**Background**

Builders of hobby robots, large model cars and pan heads need a stronger digital servo motor that fits the bays and horns they already have. Many also want to read the shaft's real position. The maker is a small-drives firm with machining, gear-cutting, press, moulding, die-casting, heat-treatment and electronics shops, and the usual suppliers of castings, powder-metal parts, plating, springs, bearings and motors.

**Goals**

- At 7.4 V: at least 1.72 N m at stall and 50 rpm unloaded.
- Pulses of 500 to 2500 microseconds set the angle over 300 degrees. In a second mode the shaft turns endlessly.
- The shaft's position is reported as a voltage between 0 and 3.3 V.
- Free play at the shaft is at most 1.5 degrees.
- It works 2 kg on a 25 mm horn for 10 s in each minute, and survives occasional stalls, also with a cold motor.
- 50,000 servos a year.

**Constraints**

- Panel opening 41 x 20.5 mm. The servo goes in from above, lead end first, and hangs by four screws on 49.4 x 10 mm or, with 2.5 mm screws, on 48 x 10 mm.
- At most 32 mm below the panel's top face and 19 mm above it. Under the panel, 8 mm are free beyond the body's end for the lead.
- The output axis is upright, 10.1 mm from the middle of the hole pattern toward the lead's end.
- Horns have a 25-tooth, 5.9 mm spline and an M3 centre screw.
- Supply is a two-cell lithium pack, 8.4 V when full. The host has a three-pin header for ground, supply and command and a single pin for position, all 0.64 mm square on 2.54 mm pitch, up to 250 mm away.
- At most 75 g with the lead.
- Dry use at −20 to 60 °C. No splash rating is needed.

The designer's answer:

## What the shaft has to carry

The body may be about 20 mm wide, so everything competes for width. A brushed motor 17 mm across and 20 mm long is about the largest that stands upright between 1.3 mm walls. It gives 0.013 N m at stall when cold and 16,800 rpm unloaded.

A ratio of 279:1 gives 16,800 / 279 = 60 rpm. With 90% per mesh over four meshes, cold stall torque is 0.013 x 279 x 0.9⁴ = 2.4 N m. The brief's 1.72 N m is still there when the warm motor has lost 28%. The train is therefore sized for 2.4 N m. A full pack would push this to 2.7 N m, so the firmware has to limit the current to 3.5 A, the motor's stall current at 7.4 V.

On a 25 mm horn, 2.4 N m is 96 N. At the last wheel's 8.5 mm pitch radius it is 282 N along the tooth path, or 300 N normal to the flank.

## Choices that the 20 mm width settles

| Choice | Taken | Rejected | What decides |
|---|---|---|---|
| Reduction | four spur stages: 10:50, 12:48, 10:41, 10:34 | three stages of 6.5:1 | a 65-tooth wheel is 20 mm across even in module 0.3; walls leave about 17.1 |
| Second gear's pin | on the motor's axis, above its pinion | beside the pinion | pin and pinion need 2.65 mm between axes; the 14.8 mm wheel can move only 1.2 sideways |
| Output support | two ball bearings | plain bushes | at a friction of 0.15 bushes take 0.15 x (295 x 3.2 + 197 x 2.5) N mm = 0.22 N m, 9% of stall |
| Position sensor | in line under the output | driven by its own gear | 0.05 mm of backlash at a 5 mm radius adds 0.6 degrees of error |
| Case | glass-filled nylon | aluminium throughout | about 15 g of nylon becomes 30 g, and the servo 80 g |

An aluminium middle section alone would stay within the mass and shed heat better. It loses so far because the work comes in short bursts, and its bearing and pin seats would need machining after casting.

## Four meshes on two pins

The motor stands at the end away from the output. The first and third gears share a 2 mm pin 11 mm from the output. The second turns on a 1.5 mm pin 9 mm further on, exactly over the motor. A moulded tower bridges the motor pinion and holds that pin; the second gear is a hollow top hat over it.

Modules rise with torque: 0.3, 0.3, 0.35 and 0.5. The last wheel is 3.5 mm wide. With a form factor of 0.3, root stress is 282 / (3.5 x 0.5 x 0.3) = 540 MPa. Contact stress is 0.418 x √(86 N/mm x 206,000 x 1.51) = 2,200 MPa. That calls for case-hardened steel, and even this can't stall endlessly. Whether it bears occasional stalls isn't shown: the moulded steel's permissible root and flank stresses have to be worked out. There is no slip clutch.

The centre pin bends with an estimated 600 to 800 MPa at 2.4 N m, so it is a hardened needle roller. At 1.5 mm the stress would be 2.4 times as high.

## Holding the output straight

The wheel sits between bearings 12 mm apart. The upper one takes half the tooth force plus the overhung horn: 151 + 96 x 18 / 12 = 295 N. The lower one takes up to 149 + 48 = 197 N. An R188 (6.35 x 12.7 x 3.175) slides over the 5.9 mm spline and a 618/5 fits below. Their static ratings are about 440 and 280 N.

The shaft is weakest in the spline, 5.3 mm at the root with an M3 thread inside: 16 x 2,400 x 5.3 / (π x (5.3⁴ − 3⁴)) = 91 MPa in torsion.

The bearings lie in different mouldings. A 17.98 mm spigot round the lower seat enters an 18 mm bore in the top cover, and two side lips stop the cover from turning. The wheel, 17.55 mm over its tips, turns in that same bore, which leaves only 0.87 mm of wall at the sides and 0.77 at the end.

## Reading the angle without play

An endless potentiometer with a 330-degree track hangs under the deck. Its flat tab is gripped by crush ribs in a nylon key, which is pressed into the output gear. On 3.3 V, 300 degrees span 3.3 x 300 / 330 = 3.0 V. In endless mode the sensor isn't read, and nothing stops the shaft.

## Pieces and how they are made

| Piece | Material | Process | What it asks of the shape |
|---|---|---|---|
| Top cover, middle case, bottom cover | PA6-GF30 | injection moulding | all draw along the shaft axis; 0.5 degrees on long faces |
| First, second, third and output gear | 16MnCr5 | metal injection moulding, case-hardened | pinion teeth may run right up to the wheel, where a hob couldn't run out |
| Motor pinion | 42CrMo4 | turned, reamed, hobbed | left tough, for its press fit: 1.48 bore on a 1.5 shaft |
| Three pin bushes | brass C360 | turned | alike at both ends |
| Sensor key | PA6 | injection moulding | flats on the flange leave room for the gate |
| Grommet | TPE | injection moulding | a slide forms the lead's slot |
| Control board | FR4 | etched, placed, reflowed | curved edge round the motor |
| Label | PET | die-cut | flat pad on the cover |

At 50,000 a year the moulds are worth having, and each gear comes out as one piece with no joint between wheel and pinion. The output gear is also tapped and its two journals are ground. Motor, potentiometer, bearings, pins, screws and plugs are bought.

## Lead, board and heat

Four 22 AWG wires, 300 mm long, leave through a soft grommet that the case squeezes onto them. They end in a keyed three-way plug and a single one. Two wires run to the motor and three to the potentiometer, with a loop that lets the board be drawn out still wired.

At stall, 7.4 V x 3.5 A = 26 W heats a 21 g motor by roughly 2.7 K per second. The controller has to cut the torque after 8 s near stall, and stop at 80 °C.

## Building from below, then from above

The lower bearing and the centre pin in its bush are pressed into the deck. Motor, potentiometer and wired board go in from below, and the bottom cover closes round the grommet. The case is then stood up. Far pin, first gear, second gear, output gear and third gear drop in, are greased, and the top cover goes on. Four 1.8 x 32 screws from below hold the stack.

For service the same screws free the top cover. The bearings' inner rings are slide fits, so cover and output gear lift off by hand.

## Against the brief

| Target | Result | Verdict |
|---|---|---|
| 1.72 N m at stall | 2.4 cold; 1.72 with 72% of the motor's torque | met by calculation; mesh losses to be tested |
| 50 rpm | 60 before drag | to be tested |
| 300 degrees or endless | 330-degree track, no stops | met by the mechanics; the pulse control is firmware, to be tested |
| 0 to 3.3 V | 3.0 V span | met |
| Play 1.5 degrees | 0.8; 1.2 with every centre distance 0.06 wide | to be tested; tooth scatter comes on top |
| Opening 41 x 20.5 | 40.1 x 20.1; 40.4 long when tipped in past the grommet | met |
| Hole patterns | 4.3 mm holes on 49.4 x 10, open to the ear's end; they also take 2.5 mm screws on 48 x 10 | met |
| 32 below, 19 above | 27.5 with screw heads; 16.9 to the shaft's tip | met |
| Lead room 8 mm | 5.5 to the grommet's end; the wires have to turn in the last 2.5 | to be tested |
| Header 250 mm away | 300 mm lead; plugs for 0.64 mm square pins on 2.54 mm | met |
| Output axis and horns | 10.1 mm off the middle; 25 teeth, 5.9 mm, M3 | met |
| 8.4 V supply | current held to 3.5 A by firmware | to be tested |
| 50,000 a year | 200 a working day | to be tested on the line |
| 75 g | 65 g | met |
| 10 s of work a minute | about 6.4 W lost for a sixth of the time; 63 cm² at 10 W/m²K warms by 17 K | to be tested; at 60 °C that averages 77, and a swing of about 5.5 K with each burst takes the motor to the 80 °C stop |
| Occasional cold stall | up to 550 MPa at the roots, 2,200 at the flank | to be tested |
| −20 to 60 °C | a bearing seat at its upper size limit has no press left, and opens about 0.015 mm when hot | open: that limit must come down by at least as much, or the ring be bonded; then to be tested |

Among the weak spots still open are high flank stress at stall, and slow cooling. If the flanks can't bear it, the gears must be wider or the current limit lower. For cooling, an aluminium middle section has to be worked out, and the buyer asked how much work falls at 60 °C. Another is graver: a shaft that went limp without a signal would drop a robot's arm or a camera on whoever is beneath. So the controller has to short the motor through its bridge when the signal fails or a limit stops the drive. That is left to the firmware, which isn't part of this design. While the supply lasts, 2 kg on the horn then sink at about 60 x 0.49 / (0.013 x 279 x 0.72) = 11 rpm with the motor warm; this has to be tried before release. Without supply only friction slows them. The model has no brake: one has to be added, or the buyer asked how the load is held when power fails.

The motor's mesh has the widest tolerance stack: seat and motor boss let the axes close by 0.06 + 0.02 mm, which takes 2 x 0.08 x tan 20° = 0.058 mm of backlash. With the other meshes' 0.05 mm, and 0.25 x 0.3 = 0.075 mm of room at the tips, some servos would need a pinion fitted by hand, and at 200 a day that won't do. So the first gear's 50 teeth are 0.05 mm thinner, which adds less than 0.01 degrees of play at the output, and the roots of both gears are 0.05 mm deeper. With the axes at their closest, about 0.04 mm of backlash and as much room at the tips are left for the scatter of the teeth. The other three meshes keep only 0.05 − 2 x 0.06 x tan 20° = 0.006 mm, besides the pins' play. Teeth thinned likewise would bring the output's play to 1.7 degrees with every centre distance 0.06 mm wide, so closer pin and bearing seats have to be worked out. Before release a trial lot has to show that every pinion fits.

design.py (build123d, millimetres) builds the pieces and their assembly, and ends with product, the parts list, where each made piece names the folder of its shop programs. Its other words: bodies: what moves as one, the first standing still; joins: how the copies of a body hold; joints: a tree, each at 0 in the pose drawn; couples: gears, screws, belts and cables; cables: drawn only; order: each copy with the way it comes from, and how far; show: about six seconds of the product at work; yearly: how many are made in a year; spec: the ratings, loads, sizes and flows of such a product; drives: what moves each axis; tools: tool points with their payload; tolerances: datums, sizes and fits that matter, by piece. Part 1 of 2:

FILE: design.py
"""Standard-size digital servo: 7.4 V, 1.72 N m at stall, 300 degrees or endless, with a position feedback wire."""

from collections import namedtuple
from math import acos, copysign, cos, degrees, pi, radians, sin, tan

from build123d import *


# Case. It is widest at the lower seam; heights count from the screw heads, on which it stands.
CASE_L, CASE_W, CASE_H, CASE_R = 40.1, 20.1, 38.9, 1.3
BASE_Z, LOWER_SEAM, UPPER_SEAM = 0.7, 7.3, 27.5
DRAFT, SHORT_DRAFT, EDGE_R = 0.5, 2, 0.2
WALL, INSIDE_R = 1.3, 0.35
LEAN = (UPPER_SEAM - LOWER_SEAM) * tan(radians(DRAFT))
DECK_L, DECK_W, DECK_R = CASE_L - 2 * LEAN, CASE_W - 2 * LEAN, CASE_R - LEAN
DECK_Z, WELL_W = 25.8, 16  # the deck is the floor of a well below the upper seam
DECK_UNDERSIDE = DECK_Z - WALL
# A spigot round the lower bearing enters a bore round the upper one and centres the top cover; two side lips clock it
SPIGOT_D, SPIGOT_FIT, SPIGOT_WRAP, SPIGOT_RIB_W = 18, 0.02, 4.8, 2.4
LIP_X, LIP_L, LIP_H, LIP_END_GAP = 5.6, 17.6, 0.8, 0.4
LEAD_IN, LEAD_IN_ANGLE, STAND_OFF = 0.3, 27, 0.1  # STAND_OFF keeps a face clear of one that it must not seat on

# Case screws: pan heads for plastics, 1.8 x 32
SCREW_PITCH = (35, 15.6)
SCREW_HEAD_D, SCREW_HEAD_H = 3.4, 1.49
SCREW_D, SCREW_L, SCREW_POINT = 1.8, 32, (0.4, 1.44)
SCREW_HOLE, PILOT_D, PILOT_END, COLUMN_R = 2.1, 1.5, 34.4, 2.1
SCREW_SPOTS = [(i * SCREW_PITCH[0] / 2, j * SCREW_PITCH[1] / 2) for i in (-1, 1) for j in (-1, 1)]

# Gear train: 10:50, 12:48, 10:41 and 10:34 give 279:1. Each mesh has 0.05 of backlash; with the pins' play that is 0.8 degrees at the output.
# The motor's mesh has 0.1, and roots 0.05 deeper, as its axes may close by 0.08
Gear = namedtuple("Gear", "module teeth shift addendum pressure_angle backlash dedendum", defaults=(1, 20, 0.025, 1.25))
MOTOR_PINION, WHEEL_1 = Gear(0.3, 10, 0.4, 0.95, dedendum=1.42), Gear(0.3, 50, -0.4, backlash=0.075, dedendum=1.42)
PINION_1, WHEEL_2 = Gear(0.3, 12, 0.35), Gear(0.3, 48, -0.35)
PINION_2, WHEEL_3 = Gear(0.35, 10, 0.52, 0.9), Gear(0.35, 41, -0.3)
PINION_3, OUTPUT_WHEEL = Gear(0.5, 10, 0.45, 0.95), Gear(0.5, 34, -0.45)
ROOT_FILLET = 0.25  # its height, in modules


def tip_d(gear):
    return gear.module * (gear.teeth + 2 * gear.addendum + 2 * gear.shift)


def root_d(gear):
    return gear.module * (gear.teeth - 2 * gear.dedendum + 2 * gear.shift)


def centres(pinion, wheel):
    return round(pinion.module * ((pinion.teeth + wheel.teeth) / 2 + pinion.shift + wheel.shift), 1)


OUTPUT_X = -10.1
CENTRE_X = OUTPUT_X + centres(PINION_3, OUTPUT_WHEEL)
FAR_X = CENTRE_X + centres(PINION_2, WHEEL_3)
MOTOR_X = CENTRE_X + centres(MOTOR_PINION, WHEEL_1)

# Pins and bushes. The centre pin is pressed into the deck bush, and slides into the cover bush
CENTRE_PIN_D, CENTRE_PIN_L, FAR_PIN_D, FAR_PIN_L = 2, 13.8, 1.5, 7.8
PIN_PRESS, PIN_FIT, RUNNING_FIT = 0.02, 0.01, 0.02
Bush = namedtuple("Bush", "d length bore")
DECK_BUSH, COVER_BUSH, FAR_BUSH = Bush(5, 2, CENTRE_PIN_D - PIN_PRESS), Bush(4.5, 3, CENTRE_PIN_D + PIN_FIT), Bush(3.2, 2.2, FAR_PIN_D + PIN_FIT)
BUSH_PROUD, BUSH_PRESS, PIN_POCKET_D = 0.2, 0.03, 2.6
SMALL_CHAMFER, BUSH_CHAMFER, TOOTH_CHAMFER = 0.1, 0.2, 0.2

# Compound gears: wheel and pinion are one piece
CENTRE_BORE, FAR_BORE = CENTRE_PIN_D + RUNNING_FIT, FAR_PIN_D + RUNNING_FIT
WHEEL_1_T, WHEEL_2_T, WHEEL_3_T, OUTPUT_T = 0.8, 1, 1.9, 3.5
GEAR_3_L, MOTOR_PINION_L = 5.8, 2
HAT_D, HAT_BORE, HAT_TOP_T = 10.8, 8.8, 1.2
GEAR_GAP, END_PLAY = 0.3, 0.2
GEAR_1_L = WHEEL_1_T + WHEEL_2_T + 2 * GEAR_GAP
GEAR_1_Z = DECK_Z + BUSH_PROUD
GEAR_2_Z = GEAR_1_Z + WHEEL_1_T + GEAR_GAP
GEAR_3_Z = GEAR_1_Z + GEAR_1_L
TRAIN_TOP = GEAR_3_Z + GEAR_3_L
UNDER_WHEEL_3 = TRAIN_TOP - WHEEL_3_T - GEAR_GAP  # the top of gear 2's hat, and of the output wheel
TOWER_TOP = UNDER_WHEEL_3 - HAT_TOP_T
GEAR_2_L, HAT_H = TRAIN_TOP - GEAR_2_Z, UNDER_WHEEL_3 - GEAR_2_Z
LOWER_BUSH_Z, UPPER_BUSH_Z = GEAR_1_Z - DECK_BUSH.length, TRAIN_TOP + END_PLAY
FAR_PIN_Z = UPPER_BUSH_Z + FAR_BUSH.length - STAND_OFF - FAR_PIN_L

# Output shaft: 25T servo spline, M3 horn screw
SPLINE_TEETH, SPLINE_D, SPLINE_ROOT_D, SPLINE_LAND = 25, 5.9, 5.3, 0.15
SPLINE_L, SPLINE_TOP = 4.3, 44.4
HORN_SCREW_D, HORN_SINK_D = 3, 3.6
HORN_THREAD_L, HORN_TAP_DRILL, HORN_HOLE_L = 7, 2.5, 8
Bearing = namedtuple("Bearing", "bore d width ring")
UPPER_BEARING, LOWER_BEARING = Bearing(6.35, 12.7, 3.175, 0.9), Bearing(5, 11, 3, 0.9)  # R188 on a 1/4 inch journal, and 618/5
PLASTIC_PRESS, INNER_RING_ROOM, RELIEF_H = 0.05, 1.9, 0.2  # the outer rings are pressed onto shoulders that clear the inner ones
JOURNAL_FIT = 0.01  # the inner rings slide on, so that cover and output gear lift off by hand
UPPER_BEARING_Z, OUTPUT_Z = UPPER_BUSH_Z + BUSH_PROUD, DECK_Z - STAND_OFF - LOWER_BEARING.width
COLLAR_D, SHOULDER_D, SHAFT_PLAY = 6.8, 6.2, 0.15  # these meet the upper and the lower inner ring
CORE_HOLE_D, CORE_HOLE_L, HUB_R = 2.2, 9, 0.4

# Sensor key: nylon, pressed into the output gear's flatted socket. Four ribs in its slot crush onto the potentiometer's tab, and leave it no play
SOCKET, SOCKET_L, KEY_PRESS = (3.7, 2.9), 3.2, 0.05  # diameter, and across the flats
KEY_L, KEY_FLANGE, KEY_FLANGE_T = 3, (4.6, 3.6), 0.6  # the flange's flats leave room for the gate
KEY_SLOT_ROOM, KEY_RIB_R, KEY_RIB_PITCH, KEY_RIB_PRESS = 0.1, 0.3, 1.4, 0.08

# Top cover
EARS_L, EAR_W, EAR_T, EAR_R, EAR_COVE = 54, 19, 2.5, 1.2, 0.4
MOUNT_PITCH, MOUNT_D, MOUNT_SLOT = (49.4, 10), 4.3, 2.5  # standard servo bay; the open holes also take 2.5 mm screws on 48 x 10
EAR_RIB_W, EAR_RIB_ROOT, EAR_RIB_TIP, EAR_RIB_DRAFT, EAR_RIB_COVE = 1.6, 2, 1, 5, 0.6
SHOULDER_Z, STEP_Z, HUMP_Z, PAD_Z = 36.4, 36.7, 38.5, 38.9
STEP_L, STEP_W, STEP_R = 38.6, 18.6, 0.6
HUMP_D, HUMP_W, HUMP_END, HUMP_R, HUMP_BLEND = 19.3, 17.2, 14.1, 0.5, 6
PAD_START, PAD_BUMP_D = 1.7, 4.6
LOBE_X, LOBE_D, LOBE_Z = 12.1, 9, 38.4
RINGS = [(13.2, 39.1), (11.1, BASE_Z + CASE_H)]  # diameter, top
SHAFT_HOLE = 6.6
LABEL_X, LABEL_L, LABEL_W, LABEL_T, LABEL_R = 7.85, 10.5, 15.6, 0.1, 0.4
BOSS_WALL, TIE_RIB_W, BEARING_RIB_ANGLES = 1, 1, (70, 110, 160)

# Deck and middle case
BEARING_FLOOR, BUSH_SEAT_HOLE = 1.5, 3.6
TOWER_D, TOWER_CAP_D, TOWER_THRUST_D, TOWER_H, WINDOW_H = 7.2, 4.5, 3, 3, 1.8
MOTOR_SEAT_D, MOTOR_PILOT_D = 7.6, 5.04
MOTOR_SCREW_PAD_D, MOTOR_SCREW_HOLE, MOTOR_SCREW_SINK_D, MOTOR_SCREW_SINK = 5.4, 1.8, 3.6, 0.4
MOTOR_PIP_D, MOTOR_PIP_H = 1.5, 1  # clocks the motor for its screws
RIB_T, CRADLE_X, LEDGE_L, LEDGE_W = 1.2, 3.8, 1.3, 1.3
POT_RIB_H, POT_FIT, POT_PILOT_D, POT_BOSS_D, POT_CLAMP_GAP = 3.5, 0.1, 5.04, 3.8, 0.25

# Bottom cover
BEVEL_H, BEVEL_ANGLE, HEAD_POCKET_R = 1.9, 17, 2
SCREW_PAD_R, SCREW_PAD_Z = 3.1, 2.9
PROP_L, PROP_W, PROP_FIT, PROP_FOOT, PROP_FOOT_Y = 1.1, 1.3, 0.1, (1.2, 1.9), 8.2

# Motor
UNIT_PLAY = 0.02  # between the fixed and the turning part of a bought unit
MOTOR_D, MOTOR_L, MOTOR_R, MOTOR_CAP_D, MOTOR_CAP_L, MOTOR_Z = 17, 20, 0.6, 16.4, 2, 23.2
MOTOR_BOSS_D, MOTOR_BOSS_H, MOTOR_SHAFT_D, MOTOR_SHAFT_L, MOTOR_PINION_BORE = 5, 1.5, 1.5, 4.1, 1.48
MOTOR_SCREW_D, MOTOR_SCREW_L, MOTOR_SCREW_PITCH, MOTOR_THREAD_L = 1.6, 4, 12, 2.5
MOTOR_SCREW_HEAD, MOTOR_SCREW_POINT = (3.2, 1.3), (1.2, 0.2)
MOTOR_TAG, MOTOR_TAG_Y, MOTOR_REAR_BOSS_H = (1.6, 0.3, 1.1), 6, 1
MOTOR_SCREW_SPOTS = [(MOTOR_X, side * MOTOR_SCREW_PITCH / 2) for side in (-1, 1)]

# Potentiometer
POT_W, POT_H, POT_R, POT_BORE_L = 11, 4.6, 1.5, 3.6
POT_Z, POT_BUSH_D, POT_BUSH_H = OUTPUT_Z - BEARING_FLOOR, 5, 0.7
POT_SHAFT_D, POT_SHAFT_L, POT_TAB_T, POT_TAB_L = 2.4, 4.3, 1.2, 3.6
POT_TAG, POT_TAG_X, POT_TAG_PITCH = (0.3, 1, 1.5), -4.5, 2.5
POT_SCREW_L, POT_SCREW_FLANGE_D, POT_SCREW_POINT = 4, 5.5, (1.3, 0.3)
POT_SCREW_X = OUTPUT_X + POT_W / 2 + POT_FIT + POT_BOSS_D / 2

# Control board
BOARD_Z, BOARD_T, BOARD_FIT, BOARD_PLAY, BOARD_MOTOR_GAP, BOARD_R = 11, 1, 0.2, 0.2, 0.3, 0.6
COLUMN_X, COLUMN_Y = SCREW_PITCH[0] / 2 - COLUMN_R, SCREW_PITCH[1] / 2 - COLUMN_R
ROOM_L, ROOM_W = CASE_L - 2 * WALL, CASE_W - 2 * WALL
LEAD_PAD_X, LEAD_PAD_PITCH = -13, 2.2
POT_PAD_X, POT_PAD_PITCH = -17, 2
MOTOR_PAD_X, MOTOR_PAD_Y = 1.6, 6.7

# Grommet and lead
LEAD_Z, WIRE_D = 5.6, 1.5
GROMMET_L, GROMMET_TIP, GROMMET_ROOT, GROMMET_R = 5.4, (7.4, 3.1), (7.9, 3.6), 1.2
FLANGE, FLANGE_T = (8.5, 4.2), 1.1
NOTCH, GROOVE_PLAY, SHUT_OFF_DRAFT = (7.85, 2 * (LOWER_SEAM - LEAD_Z)), 0.05, 3
INNER_FLANGE, NECK, WIRE_SLOT = (9.4, 5), (7.6, 3.7), (5.9, 1.3)  # the case squeezes the neck onto the wires, and so relieves their solder joints
GROOVE_L = WALL + 2 * GROOVE_PLAY
MOTOR_WIRE_D, POT_WIRE_D, WIRE_BEND_R, LOOP_X, LOOP_R, LOOP_Z = 1, 0.8, 3, -9.5, 3.6, 14.5
COIL_X, COIL_R, COIL_TURNS, TAIL_L = -112, 20, 1.5, 5  # the far end of the 300 mm lead lies in a coil
PLUG_L, PLUG_T, PLUG_PITCH, PLUG_KEY = 14, 2.6, 2.54, 0.6  # JR servo plug for 0.64 square pins
PLUG_MOUTH, LATCH_X, LATCH_WINDOW = 1, 8.4, (3, 1.5, 0.8)

UP = (Align.CENTER, Align.CENTER, Align.MIN)
DOWN = (Align.CENTER, Align.CENTER, Align.MAX)


def at_height(z):
    return Plane.XY.offset(z)


def polar(r, angle):
    return r * cos(radians(angle)), r * sin(radians(angle))


def drafted(outline, base, end, angle=DRAFT, edge=0):
    """The outline, drawn from height base to height end, up or down. It narrows by the draft angle; edge rounds its far rim."""
    solids = []
    for face in outline.faces():
        with BuildPart() as prism:
            extrude(face, abs(end - base), dir=(0, 0, 1))
            if angle:
                draft(prism.faces().sort_by(Axis.Z)[1:-1], Plane.XY, angle)
            if edge:
                fillet(prism.faces().sort_by(Axis.Z)[-1].edges(), edge)
            if end < base:
                mirror(about=Plane.XY, mode=Mode.REPLACE)
        solids.append(prism.solid().moved(Pos(0, 0, base)))
    return solids


def discs(d, *spots):
    with BuildSketch() as outline:
        with Locations(*spots):
            Circle(d / 2)
    return outline.sketch


def bars(length, width, *spots, r=0):
    with BuildSketch() as outline:
        with Locations(*spots):
            RectangleRounded(length, width, r) if r else Rectangle(length, width)
    return outline.sketch


def corners(r, spots=SCREW_SPOTS):
    """What lies within r of each screw, and from there out past the case's corner."""
    return bars(4 * r, 4 * r, *[(x + copysign(r, x), y + copysign(r, y)) for x, y in spots], r=r)


def mouths(d, z, way, *spots):
    """Lead-in chamfers for holes that open at height z and run on upward (way = 1) or downward (-1)."""
    return drafted(discs(d + LEAD_IN, *spots), z, z + way * LEAD_IN * 1.5, LEAD_IN_ANGLE)


def flatted(d, across):
    """A circle with two flats along x."""
    with BuildSketch() as outline:
        Circle(d / 2)
        Rectangle(d, across, mode=Mode.INTERSECT)
    return outline.sketch


def bore(d, start, end, lead_ins=(LEAD_IN, LEAD_IN)):
    """A hole along z with a chamfer at each end."""
    r, (first, last) = d / 2, lead_ins
    with BuildPart() as hole:
        with BuildSketch(Plane.XZ):
            Polygon((0, start), (r + first, start), (r, start + first), (r, end - last), (r + last, end), (0, end), align=None)
        revolve(axis=Axis.Z)
    return hole.part


def hump_outline(inset=0):
    with BuildSketch() as outline:
        with Locations((OUTPUT_X, 0)):
            Circle(HUMP_D / 2 - inset)
            Rectangle(HUMP_END - OUTPUT_X - inset, HUMP_W - 2 * inset, align=(Align.MIN, Align.CENTER))
        fillet(outline.vertices().filter_by(lambda v: abs(v.Y) > 1 and v.X < PAD_START), HUMP_BLEND + inset)
        fillet(outline.vertices().group_by(Axis.X)[-1], HUMP_R)
    return outline.sketch


def ear_ribs():
    """Each falls from the skirt to its ear's end, with a rounded crest and a cove along both feet."""
    ear_top, tip = UPPER_SEAM + EAR_T, EARS_L / 2 - EDGE_R - STAND_OFF
    with BuildPart() as ribs:
        with BuildSketch(Plane.YZ) as section:
            with Locations((0, ear_top)):
                Trapezoid(EAR_RIB_W, 2 * EAR_RIB_ROOT, 90 - EAR_RIB_DRAFT, align=(Align.CENTER, Align.MIN))
                Rectangle(2 * EAR_RIB_W, EAR_T / 2, align=(Align.CENTER, Align.MAX))
            fillet(section.vertices().group_by(Axis.Y)[1].sort_by(Axis.X)[1:3], EAR_RIB_COVE)
        extrude(amount=tip, both=True)
        with BuildSketch(Plane.XZ):
            side = [(tip, UPPER_SEAM), (tip, ear_top + EAR_RIB_TIP), (DECK_L / 2 - WALL / 2, ear_top + EAR_RIB_ROOT)]
            Polygon(*side, *[(-x, z) for x, z in reversed(side)], align=None)
        extrude(amount=EAR_RIB_W, both=True, mode=Mode.INTERSECT)
        fillet([edge for edge in ribs.edges() if edge.center().Z > ear_top + EAR_RIB_TIP + STAND_OFF and edge.length > EAR_RIB_W], EDGE_R)
    return ribs.part


def make_top_cover():
    output, bushes = (OUTPUT_X, 0), [(COVER_BUSH, (CENTRE_X, 0)), (FAR_BUSH, (FAR_X, 0))]
    ear_top, ceiling, hump_ceiling = UPPER_SEAM + EAR_T, STEP_Z - WALL, HUMP_Z - WALL
    rebate_top, bore_top, bearing_top = UPPER_SEAM + LIP_H + STAND_OFF, UNDER_WHEEL_3 + SHAFT_PLAY + GEAR_GAP, UPPER_BEARING_Z + UPPER_BEARING.width
    with BuildPart() as cover:
        # Skirt, step, gear hump with its label pad, and the rings round the shaft
        add(drafted(bars(DECK_L, DECK_W, (0, 0), r=DECK_R), UPPER_SEAM, SHOULDER_Z, edge=EDGE_R / 2))
        add(drafted(bars(STEP_L, STEP_W, (0, 0), r=STEP_R), SHOULDER_Z, STEP_Z, SHORT_DRAFT, EDGE_R / 2))
        add(drafted(hump_outline(), SHOULDER_Z, HUMP_Z, SHORT_DRAFT, EDGE_R))
        add(drafted(bars(HUMP_END - PAD_START, HUMP_W, ((HUMP_END + PAD_START) / 2, 0), r=HUMP_R), SHOULDER_Z, PAD_Z, SHORT_DRAFT, EDGE_R / 2))
        add(drafted(discs(PAD_BUMP_D, (PAD_START, 0)), HUMP_Z, PAD_Z, SHORT_DRAFT, EDGE_R / 2))
        add(drafted(discs(LOBE_D, (LOBE_X, 0)), STEP_Z, LOBE_Z, SHORT_DRAFT, EDGE_R))
        for d, top in RINGS:
            add(drafted(discs(d, output), HUMP_Z, top, SHORT_DRAFT, EDGE_R))
        # Ears, with their ribs and open holes
        with BuildSketch() as ears:
            RectangleRounded(EARS_L, EAR_W, EAR_R)
            with GridLocations(*MOUNT_PITCH, 2, 2):
                Circle(MOUNT_D / 2, mode=Mode.SUBTRACT)
            with GridLocations(EARS_L, MOUNT_PITCH[1], 2, 2):
                Rectangle(EARS_L - MOUNT_PITCH[0], MOUNT_SLOT, mode=Mode.SUBTRACT)
        add(drafted(ears.sketch, UPPER_SEAM, ear_top, 1, EDGE_R))
        on_ears = cover.edges().filter_by(Axis.Y).filter_by_position(Axis.Z, ear_top - EDGE_R / 2, ear_top + EDGE_R / 2)
        fillet(on_ears.filter_by_position(Axis.X, -DECK_L / 2, DECK_L / 2), EAR_COVE)
        add(ear_ribs())
        # Gear room, the spigot's bore, which two ribs carry on past its widest place, and the lips' rebates
        with BuildSketch() as room:
            Rectangle(DECK_L - 2 * WALL, DECK_W - 2 * WALL)
            add(corners(COLUMN_R), mode=Mode.SUBTRACT)
            fillet([v for v in room.vertices() if abs(v.X) > SCREW_PITCH[0] / 2 + EDGE_R or abs(v.Y) > SCREW_PITCH[1] / 2 + EDGE_R], 2 * INSIDE_R)
            add(bars(SPIGOT_RIB_W, 2 * WALL, *[(OUTPUT_X + SPIGOT_WRAP - SPIGOT_RIB_W / 2, side * (DECK_W / 2 - WALL)) for side in (-1, 1)], r=INSIDE_R), mode=Mode.SUBTRACT)
        add(drafted(room.sketch, UPPER_SEAM, ceiling, edge=INSIDE_R), mode=Mode.SUBTRACT)
        add(drafted(discs(SPIGOT_D, output), UPPER_SEAM, bore_top), mode=Mode.SUBTRACT)
        add(drafted(bars(LIP_L + 2 * LIP_END_GAP, SPIGOT_D, (LIP_X, 0)), UPPER_SEAM, rebate_top), mode=Mode.SUBTRACT)
        add(drafted(hump_outline(WALL), bore_top, hump_ceiling, 1, INSIDE_R), mode=Mode.SUBTRACT)
        add(drafted(discs(LOBE_D - 2 * WALL, (LOBE_X, 0)), ceiling, hump_ceiling, SHORT_DRAFT, INSIDE_R), mode=Mode.SUBTRACT)
        # Bosses for the bearing and the two bushes, tied to each other and to the walls by ribs
        add(drafted(discs(UPPER_BEARING.d + 2 * BOSS_WALL, output), hump_ceiling, UPPER_BEARING_Z, 1))
        for bush, spot in bushes:
            add(drafted(discs(bush.d + 2 * WALL, spot), hump_ceiling, UPPER_BEARING_Z, SHORT_DRAFT))
        with BuildSketch() as ribs:
            with Locations(output):
                for angle in BEARING_RIB_ANGLES:
                    for side in (-1, 1):
                        Rectangle(SPIGOT_D / 2, TIE_RIB_W, side * angle, align=(Align.MIN, Align.CENTER))
                Rectangle(FAR_X - OUTPUT_X, TIE_RIB_W, align=(Align.MIN, Align.CENTER))
                Rectangle(CENTRE_X - OUTPUT_X, COVER_BUSH.d, align=(Align.MIN, Align.CENTER))
            add(bars(TIE_RIB_W, HUMP_W - WALL, (CENTRE_X, 0)))
        add(drafted(ribs.sketch, hump_ceiling, UPPER_BEARING_Z + BUSH_PROUD, 1))
        # Seats and pilot holes
        add(drafted(discs(UPPER_BEARING.d - PLASTIC_PRESS, output), UPPER_BEARING_Z, bearing_top, 0), mode=Mode.SUBTRACT)
        add(drafted(discs(UPPER_BEARING.d - INNER_RING_ROOM, output), bearing_top, bearing_top + RELIEF_H, 0), mode=Mode.SUBTRACT)
        add(drafted(discs(SHAFT_HOLE, output), bearing_top, BASE_Z + CASE_H, 0), mode=Mode.SUBTRACT)
        add(mouths(UPPER_BEARING.d - PLASTIC_PRESS, UPPER_BEARING_Z, 1, output), mode=Mode.SUBTRACT)
        for bush, spot in bushes:
            add(drafted(discs(bush.d - BUSH_PRESS, spot), UPPER_BUSH_Z, UPPER_BUSH_Z + bush.length, 0), mode=Mode.SUBTRACT)
            add(mouths(bush.d - BUSH_PRESS, UPPER_BEARING_Z, 1, spot), mode=Mode.SUBTRACT)
        add(drafted(discs(PIN_POCKET_D, (CENTRE_X, 0)), UPPER_BUSH_Z, LOWER_BUSH_Z + CENTRE_PIN_L + END_PLAY), mode=Mode.SUBTRACT)
        add(drafted(discs(PILOT_D, *SCREW_SPOTS), UPPER_SEAM, PILOT_END, 0), mode=Mode.SUBTRACT)
        add(mouths(PILOT_D, UPPER_SEAM, 1, *SCREW_SPOTS), mode=Mode.SUBTRACT)
    return cover.part


def motor_hole():
    """Centres the motor's boss, and runs on into the tower as the room for its pinion."""
    with BuildPart() as hole:
        with Locations((MOTOR_X, 0, MOTOR_Z)):
            Cylinder(MOTOR_PILOT_D / 2, DECK_Z - MOTOR_Z, align=UP)
        with Locations((MOTOR_X, 0, DECK_Z)):
            Cone(MOTOR_PILOT_D / 2, TOWER_CAP_D / 2, WINDOW_H, align=UP)
    return hole.part


def room_outline():
    """The inside at the lower seam: round at the motor, with a screw column in each corner of the other end."""
    with BuildSketch() as outline:
        with Locations((MOTOR_X, 0)):
            Circle(ROOM_W / 2)
            Rectangle(ROOM_L / 2 + MOTOR_X, ROOM_W, align=(Align.MAX, Align.CENTER))
        add(corners(COLUMN_R, SCREW_SPOTS[:2]), mode=Mode.SUBTRACT)
    return outline.sketch


def tower():
    """Bridges the motor pinion and carries the far pin. It is cut back so that gear 1 drops straight past it; both meshes press the pin away from that side."""
    centre, motor = (CENTRE_X, 0), (MOTOR_X, 0)
    with BuildPart() as bridge:
        add(drafted(discs(TOWER_D, motor), DECK_Z, DECK_Z + TOWER_H, SHORT_DRAFT, LEAD_IN))
        add(drafted(discs(tip_d(WHEEL_1) + 2 * GEAR_GAP, centre), DECK_Z + TOWER_H, DECK_Z), mode=Mode.SUBTRACT)
        add(drafted(discs(TOWER_CAP_D, motor), DECK_Z + WINDOW_H, TOWER_TOP - BUSH_PROUD, 1))
        add(drafted(discs(TOWER_THRUST_D, (FAR_X, 0)), TOWER_TOP - BUSH_PROUD, TOWER_TOP, SHORT_DRAFT))
        add(drafted(discs(tip_d(WHEEL_1) + 2 * STAND_OFF, centre), TOWER_TOP, DECK_Z), mode=Mode.SUBTRACT)
    return bridge.part


def make_middle_case():
    output, centre, motor, pip = (OUTPUT_X, 0), (CENTRE_X, 0), (MOTOR_X, 0), (MOTOR_X + MOTOR_SCREW_PITCH / 2, 0)
    ledge_z, pot_back, lip_top = BOARD_Z + BOARD_T + BOARD_PLAY, POT_Z - POT_H, UPPER_SEAM + LIP_H
    with BuildSketch() as room:
        add(room_outline())
        with Locations((CRADLE_X, ROOM_W / 2), (CRADLE_X, -ROOM_W / 2)):
            Rectangle(RIB_T - LEAN, 2 * LEDGE_W, align=(Align.MIN, Align.CENTER), mode=Mode.SUBTRACT)
    with BuildSketch() as lips:
        with Locations(output):
            Circle((SPIGOT_D - SPIGOT_FIT) / 2)
        with Locations((OUTPUT_X + SPIGOT_WRAP, 0)):
            Rectangle(CASE_L, CASE_W, align=(Align.MIN, Align.CENTER), mode=Mode.SUBTRACT)
        add(bars(LIP_L, SPIGOT_D - SPIGOT_FIT, (LIP_X, 0)))
    with BuildSketch() as well:
        with Locations(((OUTPUT_X + FAR_X) / 2, 0)):
            SlotCenterToCenter(FAR_X - OUTPUT_X, WELL_W)
    with BuildPart() as case:
        add(drafted(bars(CASE_L, CASE_W, (0, 0), r=CASE_R), LOWER_SEAM, UPPER_SEAM))
        # Room for motor, potentiometer and board
        add(drafted(room.sketch, LOWER_SEAM, DECK_UNDERSIDE, edge=INSIDE_R), mode=Mode.SUBTRACT)
        # Above the deck: spigot and lips, the gears' well and the tower
        add(drafted(lips.sketch, UPPER_SEAM, lip_top, edge=LEAD_IN))
        add(drafted(well.sketch, lip_top, DECK_Z, edge=EDGE_R), mode=Mode.SUBTRACT)
        add(drafted(bars(LIP_L + 2 * LIP_END_GAP, WELL_W - STAND_OFF, (LIP_X, 0)), lip_top, UPPER_SEAM), mode=Mode.SUBTRACT)
        add(tower())
        # Under the deck: the motor's seat and pip, the bosses of bush and bearing, the potentiometer's ribs and boss, the board's ledges
        add(drafted(discs(MOTOR_SEAT_D, motor), DECK_UNDERSIDE, MOTOR_Z, SHORT_DRAFT))
        add(drafted(discs(MOTOR_SCREW_PAD_D, *MOTOR_SCREW_SPOTS, pip), DECK_UNDERSIDE, MOTOR_Z, 0))
        add(drafted(discs(MOTOR_PIP_D, pip), MOTOR_Z, MOTOR_Z - MOTOR_PIP_H, SHORT_DRAFT, LEAD_IN))
        add(drafted(discs(DECK_BUSH.d + 2 * WALL, centre), DECK_UNDERSIDE, MOTOR_Z, SHORT_DRAFT))
        add(drafted(discs(LOWER_BEARING.d + 2 * WALL, output), DECK_UNDERSIDE, POT_Z, 1))
        add(drafted(discs(POT_BOSS_D, (POT_SCREW_X, 0)), DECK_UNDERSIDE, pot_back + POT_CLAMP_GAP))
        reach = POT_W / 2 + POT_FIT - STAND_OFF / 2
        side_rib, end_rib = DECK_W / 2 - WALL / 2 - reach, DECK_L / 2 - WALL / 2 + OUTPUT_X - reach
        add(drafted(bars(RIB_T, side_rib, *[(OUTPUT_X + i * POT_W / 4, j * (reach + side_rib / 2)) for i in (-1, 1) for j in (-1, 1)]), DECK_UNDERSIDE, POT_Z - POT_RIB_H, 1))
        add(drafted(bars(end_rib, RIB_T, (OUTPUT_X - reach - end_rib / 2, 0)), DECK_UNDERSIDE, POT_Z - POT_RIB_H, 1))
        ledges = [(x, side * (ROOM_W / 2 - LEDGE_W / 2 + LEAN)) for x in (-COLUMN_X + LEDGE_L / 2 - LEAN, CRADLE_X - LEDGE_L / 2 + LEAN) for side in (-1, 1)]
        add(drafted(bars(LEDGE_L + 2 * LEAN, LEDGE_W + 2 * (LEAN + STAND_OFF), *ledges), DECK_UNDERSIDE, ledge_z))
        # Seats and holes
        add(motor_hole(), mode=Mode.SUBTRACT)
        add(drafted(discs(LOWER_BEARING.d - PLASTIC_PRESS, output), OUTPUT_Z, DECK_Z, 0), mode=Mode.SUBTRACT)
        add(drafted(discs(LOWER_BEARING.d - INNER_RING_ROOM, output), OUTPUT_Z, OUTPUT_Z - RELIEF_H, 0), mode=Mode.SUBTRACT)
        add(drafted(discs(POT_PILOT_D, output), POT_Z, OUTPUT_Z, 0), mode=Mode.SUBTRACT)
        add(drafted(discs(DECK_BUSH.d - BUSH_PRESS, centre), LOWER_BUSH_Z, DECK_Z, 0), mode=Mode.SUBTRACT)
        add(drafted(discs(BUSH_SEAT_HOLE, centre), MOTOR_Z, LOWER_BUSH_Z, 0), mode=Mode.SUBTRACT)
        add(drafted(discs(FAR_BUSH.bore, (FAR_X, 0)), FAR_PIN_Z, TOWER_TOP, 0), mode=Mode.SUBTRACT)
        add(drafted(discs(MOTOR_SCREW_HOLE, *MOTOR_SCREW_SPOTS), MOTOR_Z, DECK_Z, 0), mode=Mode.SUBTRACT)
        add(drafted(discs(MOTOR_SCREW_SINK_D, *MOTOR_SCREW_SPOTS), DECK_Z + EDGE_R, DECK_Z - MOTOR_SCREW_SINK, SHORT_DRAFT), mode=Mode.SUBTRACT)
        add(drafted(discs(PILOT_D, (POT_SCREW_X, 0)), pot_back, OUTPUT_Z, 0), mode=Mode.SUBTRACT)
        add(drafted(discs(SCREW_HOLE + 2 * LEAN, *SCREW_SPOTS), LOWER_SEAM, UPPER_SEAM), mode=Mode.SUBTRACT)
        add(mouths(LOWER_BEARING.d - PLASTIC_PRESS, DECK_Z, -1, output), mode=Mode.SUBTRACT)
        add(mouths(POT_PILOT_D, POT_Z, 1, output), mode=Mode.SUBTRACT)
        add(mouths(DECK_BUSH.d - BUSH_PRESS, DECK_Z, -1, centre), mode=Mode.SUBTRACT)
        add(mouths(FAR_BUSH.bore, TOWER_TOP, -1, (FAR_X, 0)), mode=Mode.SUBTRACT)
        add(mouths(MOTOR_PILOT_D, MOTOR_Z, 1, motor), mode=Mode.SUBTRACT)
    return case.part


def grommet_notch():
    with BuildPart() as notch:
        with BuildSketch(Plane.YZ.offset(-CASE_L / 2 + WALL / 2)) as section:
            with Locations((0, LOWER_SEAM)):
                Trapezoid(*NOTCH, 90 - SHUT_OFF_DRAFT, align=(Align.CENTER, Align.MIN), rotation=180)
            fillet(section.vertices().group_by(Axis.Y)[0], GROMMET_R)
        extrude(amount=WALL, both=True)
    return notch.part


def make_bottom_cover():
    floor, bevel_z = BASE_Z + WALL, BASE_Z + BEVEL_H
    with BuildPart() as shell:
        add(drafted(bars(CASE_L, CASE_W, (0, 0), r=CASE_R), LOWER_SEAM, bevel_z))
        inset = 2 * (LOWER_SEAM - bevel_z) * tan(radians(DRAFT))
        add(drafted(bars(CASE_L - inset, CASE_W - inset, (0, 0), r=CASE_R - inset / 2), bevel_z, BASE_Z, BEVEL_ANGLE))
    with BuildPart() as cover:
        add(shell.part)
        add(drafted(corners(HEAD_POCKET_R), BASE_Z, SCREW_HEAD_H, SHORT_DRAFT), mode=Mode.SUBTRACT)
        # Tray. Over each screw head a pad and a column carry the screw's force up to the seam
        with BuildPart(mode=Mode.SUBTRACT):
            add(drafted(room_outline(), LOWER_SEAM, floor, DRAFT, INSIDE_R))
            add(drafted(corners(SCREW_PAD_R), floor, SCREW_PAD_Z, SHORT_DRAFT), mode=Mode.SUBTRACT)
        add(drafted(discs(SCREW_HOLE + LEAN, *SCREW_SPOTS), LOWER_SEAM, SCREW_HEAD_H), mode=Mode.SUBTRACT)
        # Four props locate the cover in the middle case and carry the board
        ends = (-COLUMN_X + PROP_FIT + PROP_L / 2, CRADLE_X - PROP_FIT - PROP_L / 2)
        props = [(x, side * (ROOM_W / 2 - PROP_FIT - PROP_W / 2)) for x in ends for side in (-1, 1)]
        add(drafted(bars(PROP_L, PROP_W, *props), LOWER_SEAM, BOARD_Z, 1, EDGE_R))
        add(drafted(bars(*PROP_FOOT, *[(x, copysign(PROP_FOOT_Y, y)) for x, y in props]), floor, LOWER_SEAM))
        # The two feet at the lead's end run on into the screw columns
        add(drafted(bars(*PROP_FOOT, *[(-COLUMN_X, side * PROP_FOOT_Y) for side in (-1, 1)]), floor, LOWER_SEAM))
        add(grommet_notch(), mode=Mode.SUBTRACT)
    return cover.part


def make_label():
    with BuildPart() as label:
        with BuildSketch():
            RectangleRounded(LABEL_L, LABEL_W, LABEL_R)
        extrude(amount=LABEL_T)
    return label.part


def make_grommet():
    """Along x: the case's outer face is x = 0, and the lead leaves toward -x."""
    with BuildPart() as grommet:
        for x, size in ((-GROMMET_L, GROMMET_TIP), (-FLANGE_T, GROMMET_ROOT)):
            with BuildSketch(Plane.YZ.offset(x)):
                RectangleRounded(*size, GROMMET_R)
        loft(ruled=True)
        for start, length, size in ((-FLANGE_T, FLANGE_T, FLANGE), (0, GROOVE_L, NECK), (GROOVE_L, FLANGE_T, INNER_FLANGE)):
            with BuildSketch(Plane.YZ.offset(start)):
                RectangleRounded(*size, GROMMET_R)
            extrude(amount=length)
        with BuildSketch(Plane.YZ):
            SlotOverall(*WIRE_SLOT)
        extrude(amount=GROMMET_L, both=True, mode=Mode.SUBTRACT)
    return grommet.part


def flank(gear, inner, outer, count):
    """Radius and half angle of a tooth at count places along its involute."""
    pitch_r, angle = gear.module * gear.teeth / 2, radians(gear.pressure_angle)
    base_r = pitch_r * cos(angle)
    thickness = gear.module * (pi / 2 + 2 * gear.shift * tan(angle)) - gear.backlash
    places = []
    for k in range(count):
        r = inner + (outer - inner) * k / (count - 1)
        roll = acos(min(1, base_r / r))
        places.append((r, degrees(thickness / (2 * pitch_r) + tan(angle) - angle - tan(roll) + roll)))
    return places


def teeth(gear):
    """A gear's outline, with a tooth on +x and fully rounded roots."""
    root_r, step = root_d(gear) / 2, 360 / gear.teeth
    side = flank(gear, root_r + ROOT_FILLET * gear.module, tip_d(gear) / 2, 7)
    (foot_r, foot_half), (tip_r, tip_half) = side[0], side[-1]
    with BuildLine() as tooth:
        Spline([polar(r, -half) for r, half in side])
        ThreePointArc(polar(tip_r, -tip_half), (tip_r, 0), polar(tip_r, tip_half))
        Spline([polar(r, half) for r, half in reversed(side)])
        ThreePointArc(polar(foot_r, foot_half), polar(root_r, step / 2), polar(foot_r, step - foot_half))
    return Face(Wire([edge.rotate(Axis.Z, k * step) for k in range(gear.teeth) for edge in tooth.edges()]))


def pinion(gear, start, end):
    """Its teeth from start up to its free end, where a chamfer leads them into mesh."""
    r = tip_d(gear) / 2 + TOOTH_CHAMFER
    with BuildPart() as body:
        with BuildSketch(at_height(start)):
            add(teeth(gear))
        extrude(amount=end - start)
        with BuildSketch(Plane.XZ):
            Polygon((0, start), (r, start), (r, end - 2 * TOOTH_CHAMFER), (r - 2 * TOOTH_CHAMFER, end), (0, end), align=None)
        revolve(axis=Axis.Z, mode=Mode.INTERSECT)
    return body.part


def make_gear_1():
    with BuildPart() as gear:
        extrude(teeth(WHEEL_1), WHEEL_1_T)
        add(pinion(PINION_1, WHEEL_1_T, GEAR_1_L))
        add(bore(CENTRE_BORE, 0, GEAR_1_L, (LEAD_IN, SMALL_CHAMFER)), mode=Mode.SUBTRACT)
    return gear.part


def make_gear_2():
    """A top hat, which covers the tower and lifts its pinion to wheel 3."""
    with BuildPart() as gear:
        extrude(teeth(WHEEL_2), WHEEL_2_T)
        add(drafted(discs(HAT_D, (0, 0)), WHEEL_2_T, HAT_H, edge=LEAD_IN))
        add(pinion(PINION_2, HAT_H, GEAR_2_L))
        add(drafted(discs(HAT_BORE, (0, 0)), 0, HAT_H - HAT_TOP_T, edge=LEAD_IN), mode=Mode.SUBTRACT)
        add(bore(FAR_BORE, HAT_H - HAT_TOP_T, GEAR_2_L, (LEAD_IN, SMALL_CHAMFER)), mode=Mode.SUBTRACT)
    return gear.part


def make_gear_3():
    """It goes onto its pin pinion first."""
    with BuildPart() as gear:
        extrude(teeth(WHEEL_3), WHEEL_3_T)
        add(pinion(PINION_3, WHEEL_3_T, GEAR_3_L))
        add(bore(CENTRE_BORE, 0, GEAR_3_L, (SMALL_CHAMFER, LEAD_IN)), mode=Mode.SUBTRACT)
    return gear.part


def make_motor_pinion():
    with BuildPart() as gear:
        add(pinion(MOTOR_PINION, 0, MOTOR_PINION_L))
        add(bore(MOTOR_PINION_BORE, 0, MOTOR_PINION_L, (LEAD_IN, SMALL_CHAMFER)), mode=Mode.SUBTRACT)
    return gear.part


OUTPUT_H, OUTPUT_WHEEL_H = SPLINE_TOP - OUTPUT_Z, UNDER_WHEEL_3 - OUTPUT_T - OUTPUT_Z
COLLAR_H = UPPER_BEARING_Z - SHAFT_PLAY - OUTPUT_Z
JOURNAL_D, STUB_D = UPPER_BEARING.bore - JOURNAL_FIT, LOWER_BEARING.bore - JOURNAL_FIT


def make_output_gear():
    journal_r, spline_r, spline_z = JOURNAL_D / 2, SPLINE_D / 2, OUTPUT_H - SPLINE_L
    step, land = 360 / SPLINE_TEETH, degrees(SPLINE_LAND / SPLINE_D)
    tooth = [(SPLINE_ROOT_D / 2, land - step / 2), (spline_r, -land), (spline_r, land), (SPLINE_ROOT_D / 2, step / 2 - land)]
    with BuildPart() as spline:
        with BuildSketch(at_height(spline_z)):
            Polygon(*[polar(r, k * step + angle) for k in range(SPLINE_TEETH) for r, angle in tooth], align=None)
        extrude(amount=SPLINE_L)
        with Locations((0, 0, OUTPUT_H)):
            Cone(spline_r - EDGE_R + SPLINE_L, spline_r - EDGE_R, SPLINE_L, align=DOWN, mode=Mode.INTERSECT)
    with BuildPart() as gear:
        with BuildSketch(at_height(OUTPUT_WHEEL_H)):
            add(teeth(OUTPUT_WHEEL))
        extrude(amount=OUTPUT_T)
        # Stub and shoulder for the lower bearing, collar and journal for the upper one
        with BuildSketch(Plane.XZ):
            stub_r, shoulder_r, collar_r = STUB_D / 2, SHOULDER_D / 2, COLLAR_D / 2
            Polygon((0, 0), (stub_r - LEAD_IN, 0), (stub_r, LEAD_IN), (stub_r, LOWER_BEARING.width), (shoulder_r, LOWER_BEARING.width), (shoulder_r, OUTPUT_WHEEL_H),
                    (collar_r, OUTPUT_WHEEL_H), (collar_r, COLLAR_H), (journal_r, COLLAR_H), (journal_r, spline_z), (0, spline_z), align=None)
        revolve(axis=Axis.Z)
        on_wheel = gear.edges().filter_by(GeomType.CIRCLE).filter_by_position(Axis.Z, OUTPUT_WHEEL_H - EDGE_R, OUTPUT_WHEEL_H + OUTPUT_T + EDGE_R)
        fillet(on_wheel.filter_by(lambda edge: edge.is_closed), HUB_R)
        add(spline.part)
        with Locations((0, 0, spline_z)):
            Cone(journal_r, SPLINE_ROOT_D / 2 - STAND_OFF, 2 * LEAD_IN, align=UP)  # the grooves run out into the journal
        # The sensor key's socket, cored on into the hub
        extrude(flatted(*SOCKET), SOCKET_L, mode=Mode.SUBTRACT)
        add(drafted(discs(CORE_HOLE_D, (0, 0)), SOCKET_L, CORE_HOLE_L, 1, LEAD_IN), mode=Mode.SUBTRACT)
        # M3 horn screw
        with Locations((0, 0, OUTPUT_H)):
            Cylinder(HORN_SCREW_D / 2, HORN_THREAD_L, align=DOWN, mode=Mode.SUBTRACT)
            Cylinder(HORN_TAP_DRILL / 2, HORN_HOLE_L, align=DOWN, mode=Mode.SUBTRACT)
            Cone(0, HORN_SINK_D / 2, HORN_SINK_D / 2, align=DOWN, mode=Mode.SUBTRACT)
    return gear.part


def make_sensor_key():
    """Its flange stops on the output gear's end, at z = 0."""
    slot_size = (POT_SHAFT_D + KEY_SLOT_ROOM, POT_TAB_T + KEY_SLOT_ROOM)
    with BuildSketch() as slot:
        add(flatted(*slot_size))
        with GridLocations(KEY_RIB_PITCH, POT_TAB_T - KEY_RIB_PRESS + 2 * KEY_RIB_R, 2, 2):
            Circle(KEY_RIB_R, mode=Mode.SUBTRACT)
    with BuildPart() as key:
        extrude(flatted(*[size + KEY_PRESS for size in SOCKET]), KEY_L)
        chamfer(key.edges().group_by(Axis.Z)[-1], LEAD_IN)
        extrude(flatted(*KEY_FLANGE), -KEY_FLANGE_T)
        extrude(slot.sketch, KEY_L, both=True, mode=Mode.SUBTRACT)
        add(drafted(flatted(*[size + 2 * LEAD_IN for size in slot_size]), -KEY_FLANGE_T, 2 * LEAD_IN - KEY_FLANGE_T, 40), mode=Mode.SUBTRACT)
    return key.part


def pin_bush(bush):
    """The same at both ends."""
    with BuildPart() as sleeve:
        Cylinder(bush.d / 2, bush.length, align=UP)
        chamfer(sleeve.edges().filter_by(GeomType.CIRCLE), BUSH_CHAMFER)
        add(bore(bush.bore, 0, bush.length), mode=Mode.SUBTRACT)
    return sleeve.part


def make_deck_bush():
    return pin_bush(DECK_BUSH)


def make_cover_bush():
    return pin_bush(COVER_BUSH)


def make_pin_bush():
    return pin_bush(FAR_BUSH)


def make_board():
    with BuildPart() as board:
        with BuildSketch() as outline:
            with Locations((-ROOM_L / 2 + BOARD_FIT, 0)):
                Rectangle(ROOM_L / 2 + CRADLE_X - 2 * BOARD_FIT, ROOM_W - 2 * BOARD_FIT, align=(Align.MIN, Align.CENTER))
            with Locations((-COLUMN_X + BOARD_FIT, COLUMN_Y - BOARD_FIT)):
                Rectangle(CASE_W, CASE_W, align=(Align.MAX, Align.MIN), mode=Mode.SUBTRACT)
            with Locations((-COLUMN_X + BOARD_FIT, BOARD_FIT - COLUMN_Y)):
                Rectangle(CASE_W, CASE_W, align=(Align.MAX, Align.MAX), mode=Mode.SUBTRACT)
            with Locations((MOTOR_X, 0)):
                Circle(MOTOR_D / 2 + BOARD_MOTOR_GAP, mode=Mode.SUBTRACT)
            fillet(outline.vertices(), BOARD_R)
        extrude(amount=BOARD_T)
    return board.part


# Bought parts


def needle(d, length):
    with BuildPart() as pin:
        Cylinder(d / 2, length, align=UP)
        chamfer(pin.edges().filter_by(GeomType.CIRCLE), d / 10)
    return pin.part


def make_centre_pin():
    return needle(CENTRE_PIN_D, CENTRE_PIN_L)


def make_far_pin():
    return needle(FAR_PIN_D, FAR_PIN_L)


def inner_ring(bearing):
    with BuildPart() as ring:
        Cylinder(bearing.bore / 2 + bearing.ring, bearing.width, align=UP)
        Cylinder(bearing.bore / 2, bearing.width, align=UP, mode=Mode.SUBTRACT)
        chamfer(ring.edges().filter_by(GeomType.CIRCLE), SMALL_CHAMFER)
    return ring.part


def outer_ring(bearing):
    """With the room of its balls and cage."""
    with BuildPart() as ring:
        Cylinder(bearing.d / 2, bearing.width, align=UP)
        chamfer(ring.edges().filter_by(GeomType.CIRCLE), SMALL_CHAMFER)
        Cylinder(bearing.d / 2 - bearing.ring, bearing.width, align=UP, mode=Mode.SUBTRACT)
        with Locations((0, 0, bearing.width / 2)):
            Cylinder(bearing.d / 2 - bearing.ring, bearing.width - 2 * LEAD_IN)
        Cylinder(bearing.bore / 2 + bearing.ring + UNIT_PLAY, bearing.width, align=UP, mode=Mode.SUBTRACT)
    return ring.part


def make_upper_inner_ring():
    return inner_ring(UPPER_BEARING)


def make_upper_outer_ring():
    return outer_ring(UPPER_BEARING)


def make_lower_inner_ring():
    return inner_ring(LOWER_BEARING)


def make_lower_outer_ring():
    return outer_ring(LOWER_BEARING)


def make_motor():
    with BuildPart() as motor:
        Cylinder(MOTOR_D / 2, MOTOR_L - MOTOR_CAP_L, align=DOWN)
        fillet(motor.edges().group_by(Axis.Z)[-1], MOTOR_R)
        Cylinder(MOTOR_CAP_D / 2, MOTOR_L, align=DOWN)  # brush cap
        Cylinder(MOTOR_BOSS_D / 2, MOTOR_BOSS_H, align=UP)
        with Locations((0, 0, -MOTOR_L)):
            Cylinder(MOTOR_BOSS_D / 2, MOTOR_REAR_BOSS_H, align=DOWN)
            with GridLocations(0, 2 * MOTOR_TAG_Y, 1, 2):
                Box(*MOTOR_TAG, align=DOWN)
        with GridLocations(0, MOTOR_SCREW_PITCH, 1, 2):
            Cylinder(MOTOR_SCREW_D / 2, MOTOR_THREAD_L, align=DOWN, mode=Mode.SUBTRACT)
        with Locations((MOTOR_SCREW_PITCH / 2, 0)):
            Cylinder(MOTOR_SCREW_D / 2, MOTOR_THREAD_L, align=DOWN, mode=Mode.SUBTRACT)  # locating hole
        with Locations((0, 0, MOTOR_BOSS_H)):
            Cylinder(MOTOR_SHAFT_D / 2 + UNIT_PLAY, MOTOR_BOSS_H + MOTOR_L + MOTOR_REAR_BOSS_H, align=DOWN, mode=Mode.SUBTRACT)
    return motor.part


def make_motor_shaft():
    with BuildPart() as shaft:
        with Locations((0, 0, MOTOR_SHAFT_L)):
            Cylinder(MOTOR_SHAFT_D / 2, MOTOR_SHAFT_L + MOTOR_L - UNIT_PLAY, align=DOWN)
        chamfer(shaft.edges().group_by(Axis.Z)[-1], MOTOR_SHAFT_D / 10)
    return shaft.part


def make_potentiometer():
    with BuildPart() as pot:
        with BuildSketch():
            RectangleRounded(POT_W, POT_W, POT_R)
        extrude(amount=-POT_H)
        with Locations((POT_TAG_X, 0, -POT_H)):
            with GridLocations(0, POT_TAG_PITCH, 1, 3):
                Box(*POT_TAG, align=DOWN)
        Cylinder(POT_BUSH_D / 2, POT_BUSH_H, align=UP)
        with Locations((0, 0, POT_BUSH_H)):
            Cylinder(POT_SHAFT_D / 2 + UNIT_PLAY, POT_BUSH_H + POT_BORE_L, align=DOWN, mode=Mode.SUBTRACT)
    return pot.part


def make_potentiometer_shaft():
    with BuildPart() as shaft:
        with Locations((0, 0, POT_SHAFT_L)):
            Cylinder(POT_SHAFT_D / 2, POT_SHAFT_L + POT_BORE_L - UNIT_PLAY, align=DOWN)
            with GridLocations(0, POT_TAB_T + POT_SHAFT_D, 1, 2):
                Box(POT_SHAFT_D, POT_SHAFT_D, POT_TAB_L, align=DOWN, mode=Mode.SUBTRACT)
        chamfer(shaft.edges().group_by(Axis.Z)[-1], LEAD_IN)
    return shaft.part

def pan_screw(d, length, head_d, head_h, point, flange_d=0):
    """Cross-recessed pan head on z = 0, shank toward -z."""
    with BuildPart() as screw:
        with BuildSketch(Plane.XZ) as section:
            Polygon((0, -length), (point[0] / 2, -length), (d / 2, point[1] - length), (d / 2, 0), (head_d / 2, 0), (head_d / 2, head_h), (0, head_h), align=None)
            fillet(section.vertices().group_by(Axis.Y)[-1].sort_by(Axis.X)[-1], head_h / 2)
        revolve(axis=Axis.Z)
        if flange_d:
            Cylinder(flange_d / 2, d / 4, align=UP)
        for turn in (0, 90):
            with BuildSketch(Plane.XZ.rotated((0, 0, turn))):
                Polygon((-d / 2, head_h), (-d / 6, head_h / 3), (d / 6, head_h / 3), (d / 2, head_h), align=None)
            extrude(amount=d / 9, both=True, mode=Mode.SUBTRACT)
    return screw.part


def make_case_screw():
    return pan_screw(SCREW_D, SCREW_L, SCREW_HEAD_D, SCREW_HEAD_H, SCREW_POINT)


def make_motor_screw():
    return pan_screw(MOTOR_SCREW_D, MOTOR_SCREW_L, *MOTOR_SCREW_HEAD, MOTOR_SCREW_POINT)


def make_potentiometer_screw():
    return pan_screw(SCREW_D, POT_SCREW_L, SCREW_HEAD_D, SCREW_HEAD_H, POT_SCREW_POINT, POT_SCREW_FLANGE_D)


def plug(ways):
    """Lies on z = 0; the wires enter at x = 0 and the pins from -x. Two bevelled edges key it."""
    with BuildPart() as housing:
        Box(PLUG_L, (ways - 1) * PLUG_PITCH + PLUG_T, PLUG_T, align=(Align.MAX, Align.CENTER, Align.MIN))
        chamfer(housing.edges().filter_by(Axis.X).group_by(Axis.Z)[0], PLUG_KEY)
        with Locations((-PLUG_L, 0, PLUG_T / 2)):
            with GridLocations(0, PLUG_PITCH, 1, ways):
                Box(PLUG_L, PLUG_MOUTH, PLUG_MOUTH, mode=Mode.SUBTRACT)
        with Locations((-LATCH_X, 0, PLUG_T)):
            with GridLocations(0, PLUG_PITCH, 1, ways):
                Box(*LATCH_WINDOW, mode=Mode.SUBTRACT)  # latch windows
    return housing.part


def make_servo_plug():
    return plug(3)


def make_feedback_plug():
    return plug(1)


def meshed(gear, x, other, other_x, other_angle):
    """The angle at which a gear on x meshes with the other, which stands at other_angle."""
    toward = 0 if x > other_x else 180
    return (toward + 180 - (180 - other.teeth * (toward - other_angle)) / gear.teeth) % 360


GEAR_3_ANGLE = meshed(PINION_3, CENTRE_X, OUTPUT_WHEEL, OUTPUT_X, 0)
GEAR_2_ANGLE = meshed(PINION_2, FAR_X, WHEEL_3, CENTRE_X, GEAR_3_ANGLE)
GEAR_1_ANGLE = meshed(PINION_1, CENTRE_X, WHEEL_2, FAR_X, GEAR_2_ANGLE)
MOTOR_ANGLE = meshed(MOTOR_PINION, MOTOR_X, WHEEL_1, CENTRE_X, GEAR_1_ANGLE)

# Lead: ground, supply, command and feedback, from the front
WIRE_FINISHES = ["#16161c plastic", "#e0261c plastic", "#f2f2ee plastic", "#f5a81c plastic"]
PLUG_X, SERVO_PLUG_Y, FEEDBACK_PLUG_Y = COIL_X + TAIL_L, 2 * COIL_R + WIRE_D, 2 * COIL_R - 3 * WIRE_D
PLUG_WAYS = [SERVO_PLUG_Y + PLUG_PITCH, SERVO_PLUG_Y, SERVO_PLUG_Y - PLUG_PITCH, FEEDBACK_PLUG_Y]


def lead_wire(k):
    """From its pad, down and out through the grommet, round the coil to its plug."""
    y, pad_y, inner_x = (k - 1.5) * WIRE_D, (k - 1.5) * LEAD_PAD_PITCH, -CASE_L / 2 + WALL + FLANGE_T
    way = [([LEAD_PAD_X, pad_y, BOARD_Z], [0, 0, -1]), ([inner_x, y, LEAD_Z], [-1, 0, 0]), ([-CASE_L / 2 - GROMMET_L, y, LEAD_Z], [-1, 0, 0])]
    steps = round(8 * COIL_TURNS)
    for step in range(steps + 1):
        across, along = polar(COIL_R - y, 45 * step)
        way.append(([COIL_X - along, COIL_R - across, LEAD_Z - (LEAD_Z - PLUG_T / 2) * step / steps], [-across, along, 0]))
    way.append(([PLUG_X, PLUG_WAYS[k], PLUG_T / 2], [1, 0, 0]))
    return {"d": WIRE_D, "finish": WIRE_FINISHES[k], "through": [["case", *point] for point in way]}


def motor_wire(side):
    tag = [MOTOR_X - MOTOR_TAG[0] / 2, side * MOTOR_TAG_Y, MOTOR_Z - MOTOR_L - MOTOR_TAG[2] + MOTOR_WIRE_D / 2]
    way = [(tag, [-1, 0, 0]), ([MOTOR_PAD_X + WIRE_BEND_R, *tag[1:]], [-1, 0, 0]), ([MOTOR_PAD_X, side * MOTOR_PAD_Y, tag[2] + WIRE_BEND_R], [0, 0, 1]), ([MOTOR_PAD_X, side * MOTOR_PAD_Y, BOARD_Z], [0, 0, 1])]
    return {"d": MOTOR_WIRE_D, "finish": "red plastic" if side > 0 else "black plastic", "through": [["case", *point] for point in way]}


def potentiometer_wire(k):
    """From its tag round a loop to its pad. The loop lets the board be drawn out of the case with the wires on."""
    r, pad_y, z = LOOP_R - k * (POT_WIRE_D + STAND_OFF), -k * POT_PAD_PITCH, POT_Z - POT_H - POT_TAG[2] + POT_WIRE_D / 2
    way = [([OUTPUT_X + POT_TAG_X + POT_TAG[0] / 2, k * POT_TAG_PITCH, z], [1, 0, 0]), ([LOOP_X, -r, z], [1, 0, 0]), ([LOOP_X + r, 0, (z + LOOP_Z) / 2], [0, 1, 0]),
           ([LOOP_X, r, LOOP_Z], [-1, 0, 0]), ([POT_PAD_X + LOOP_Z - BOARD_Z - BOARD_T, pad_y, LOOP_Z], [-1, 0, 0]), ([POT_PAD_X, pad_y, BOARD_Z + BOARD_T], [0, 0, -1])]
    return {"d": POT_WIRE_D, "finish": "red plastic", "through": [["case", *point] for point in way]}
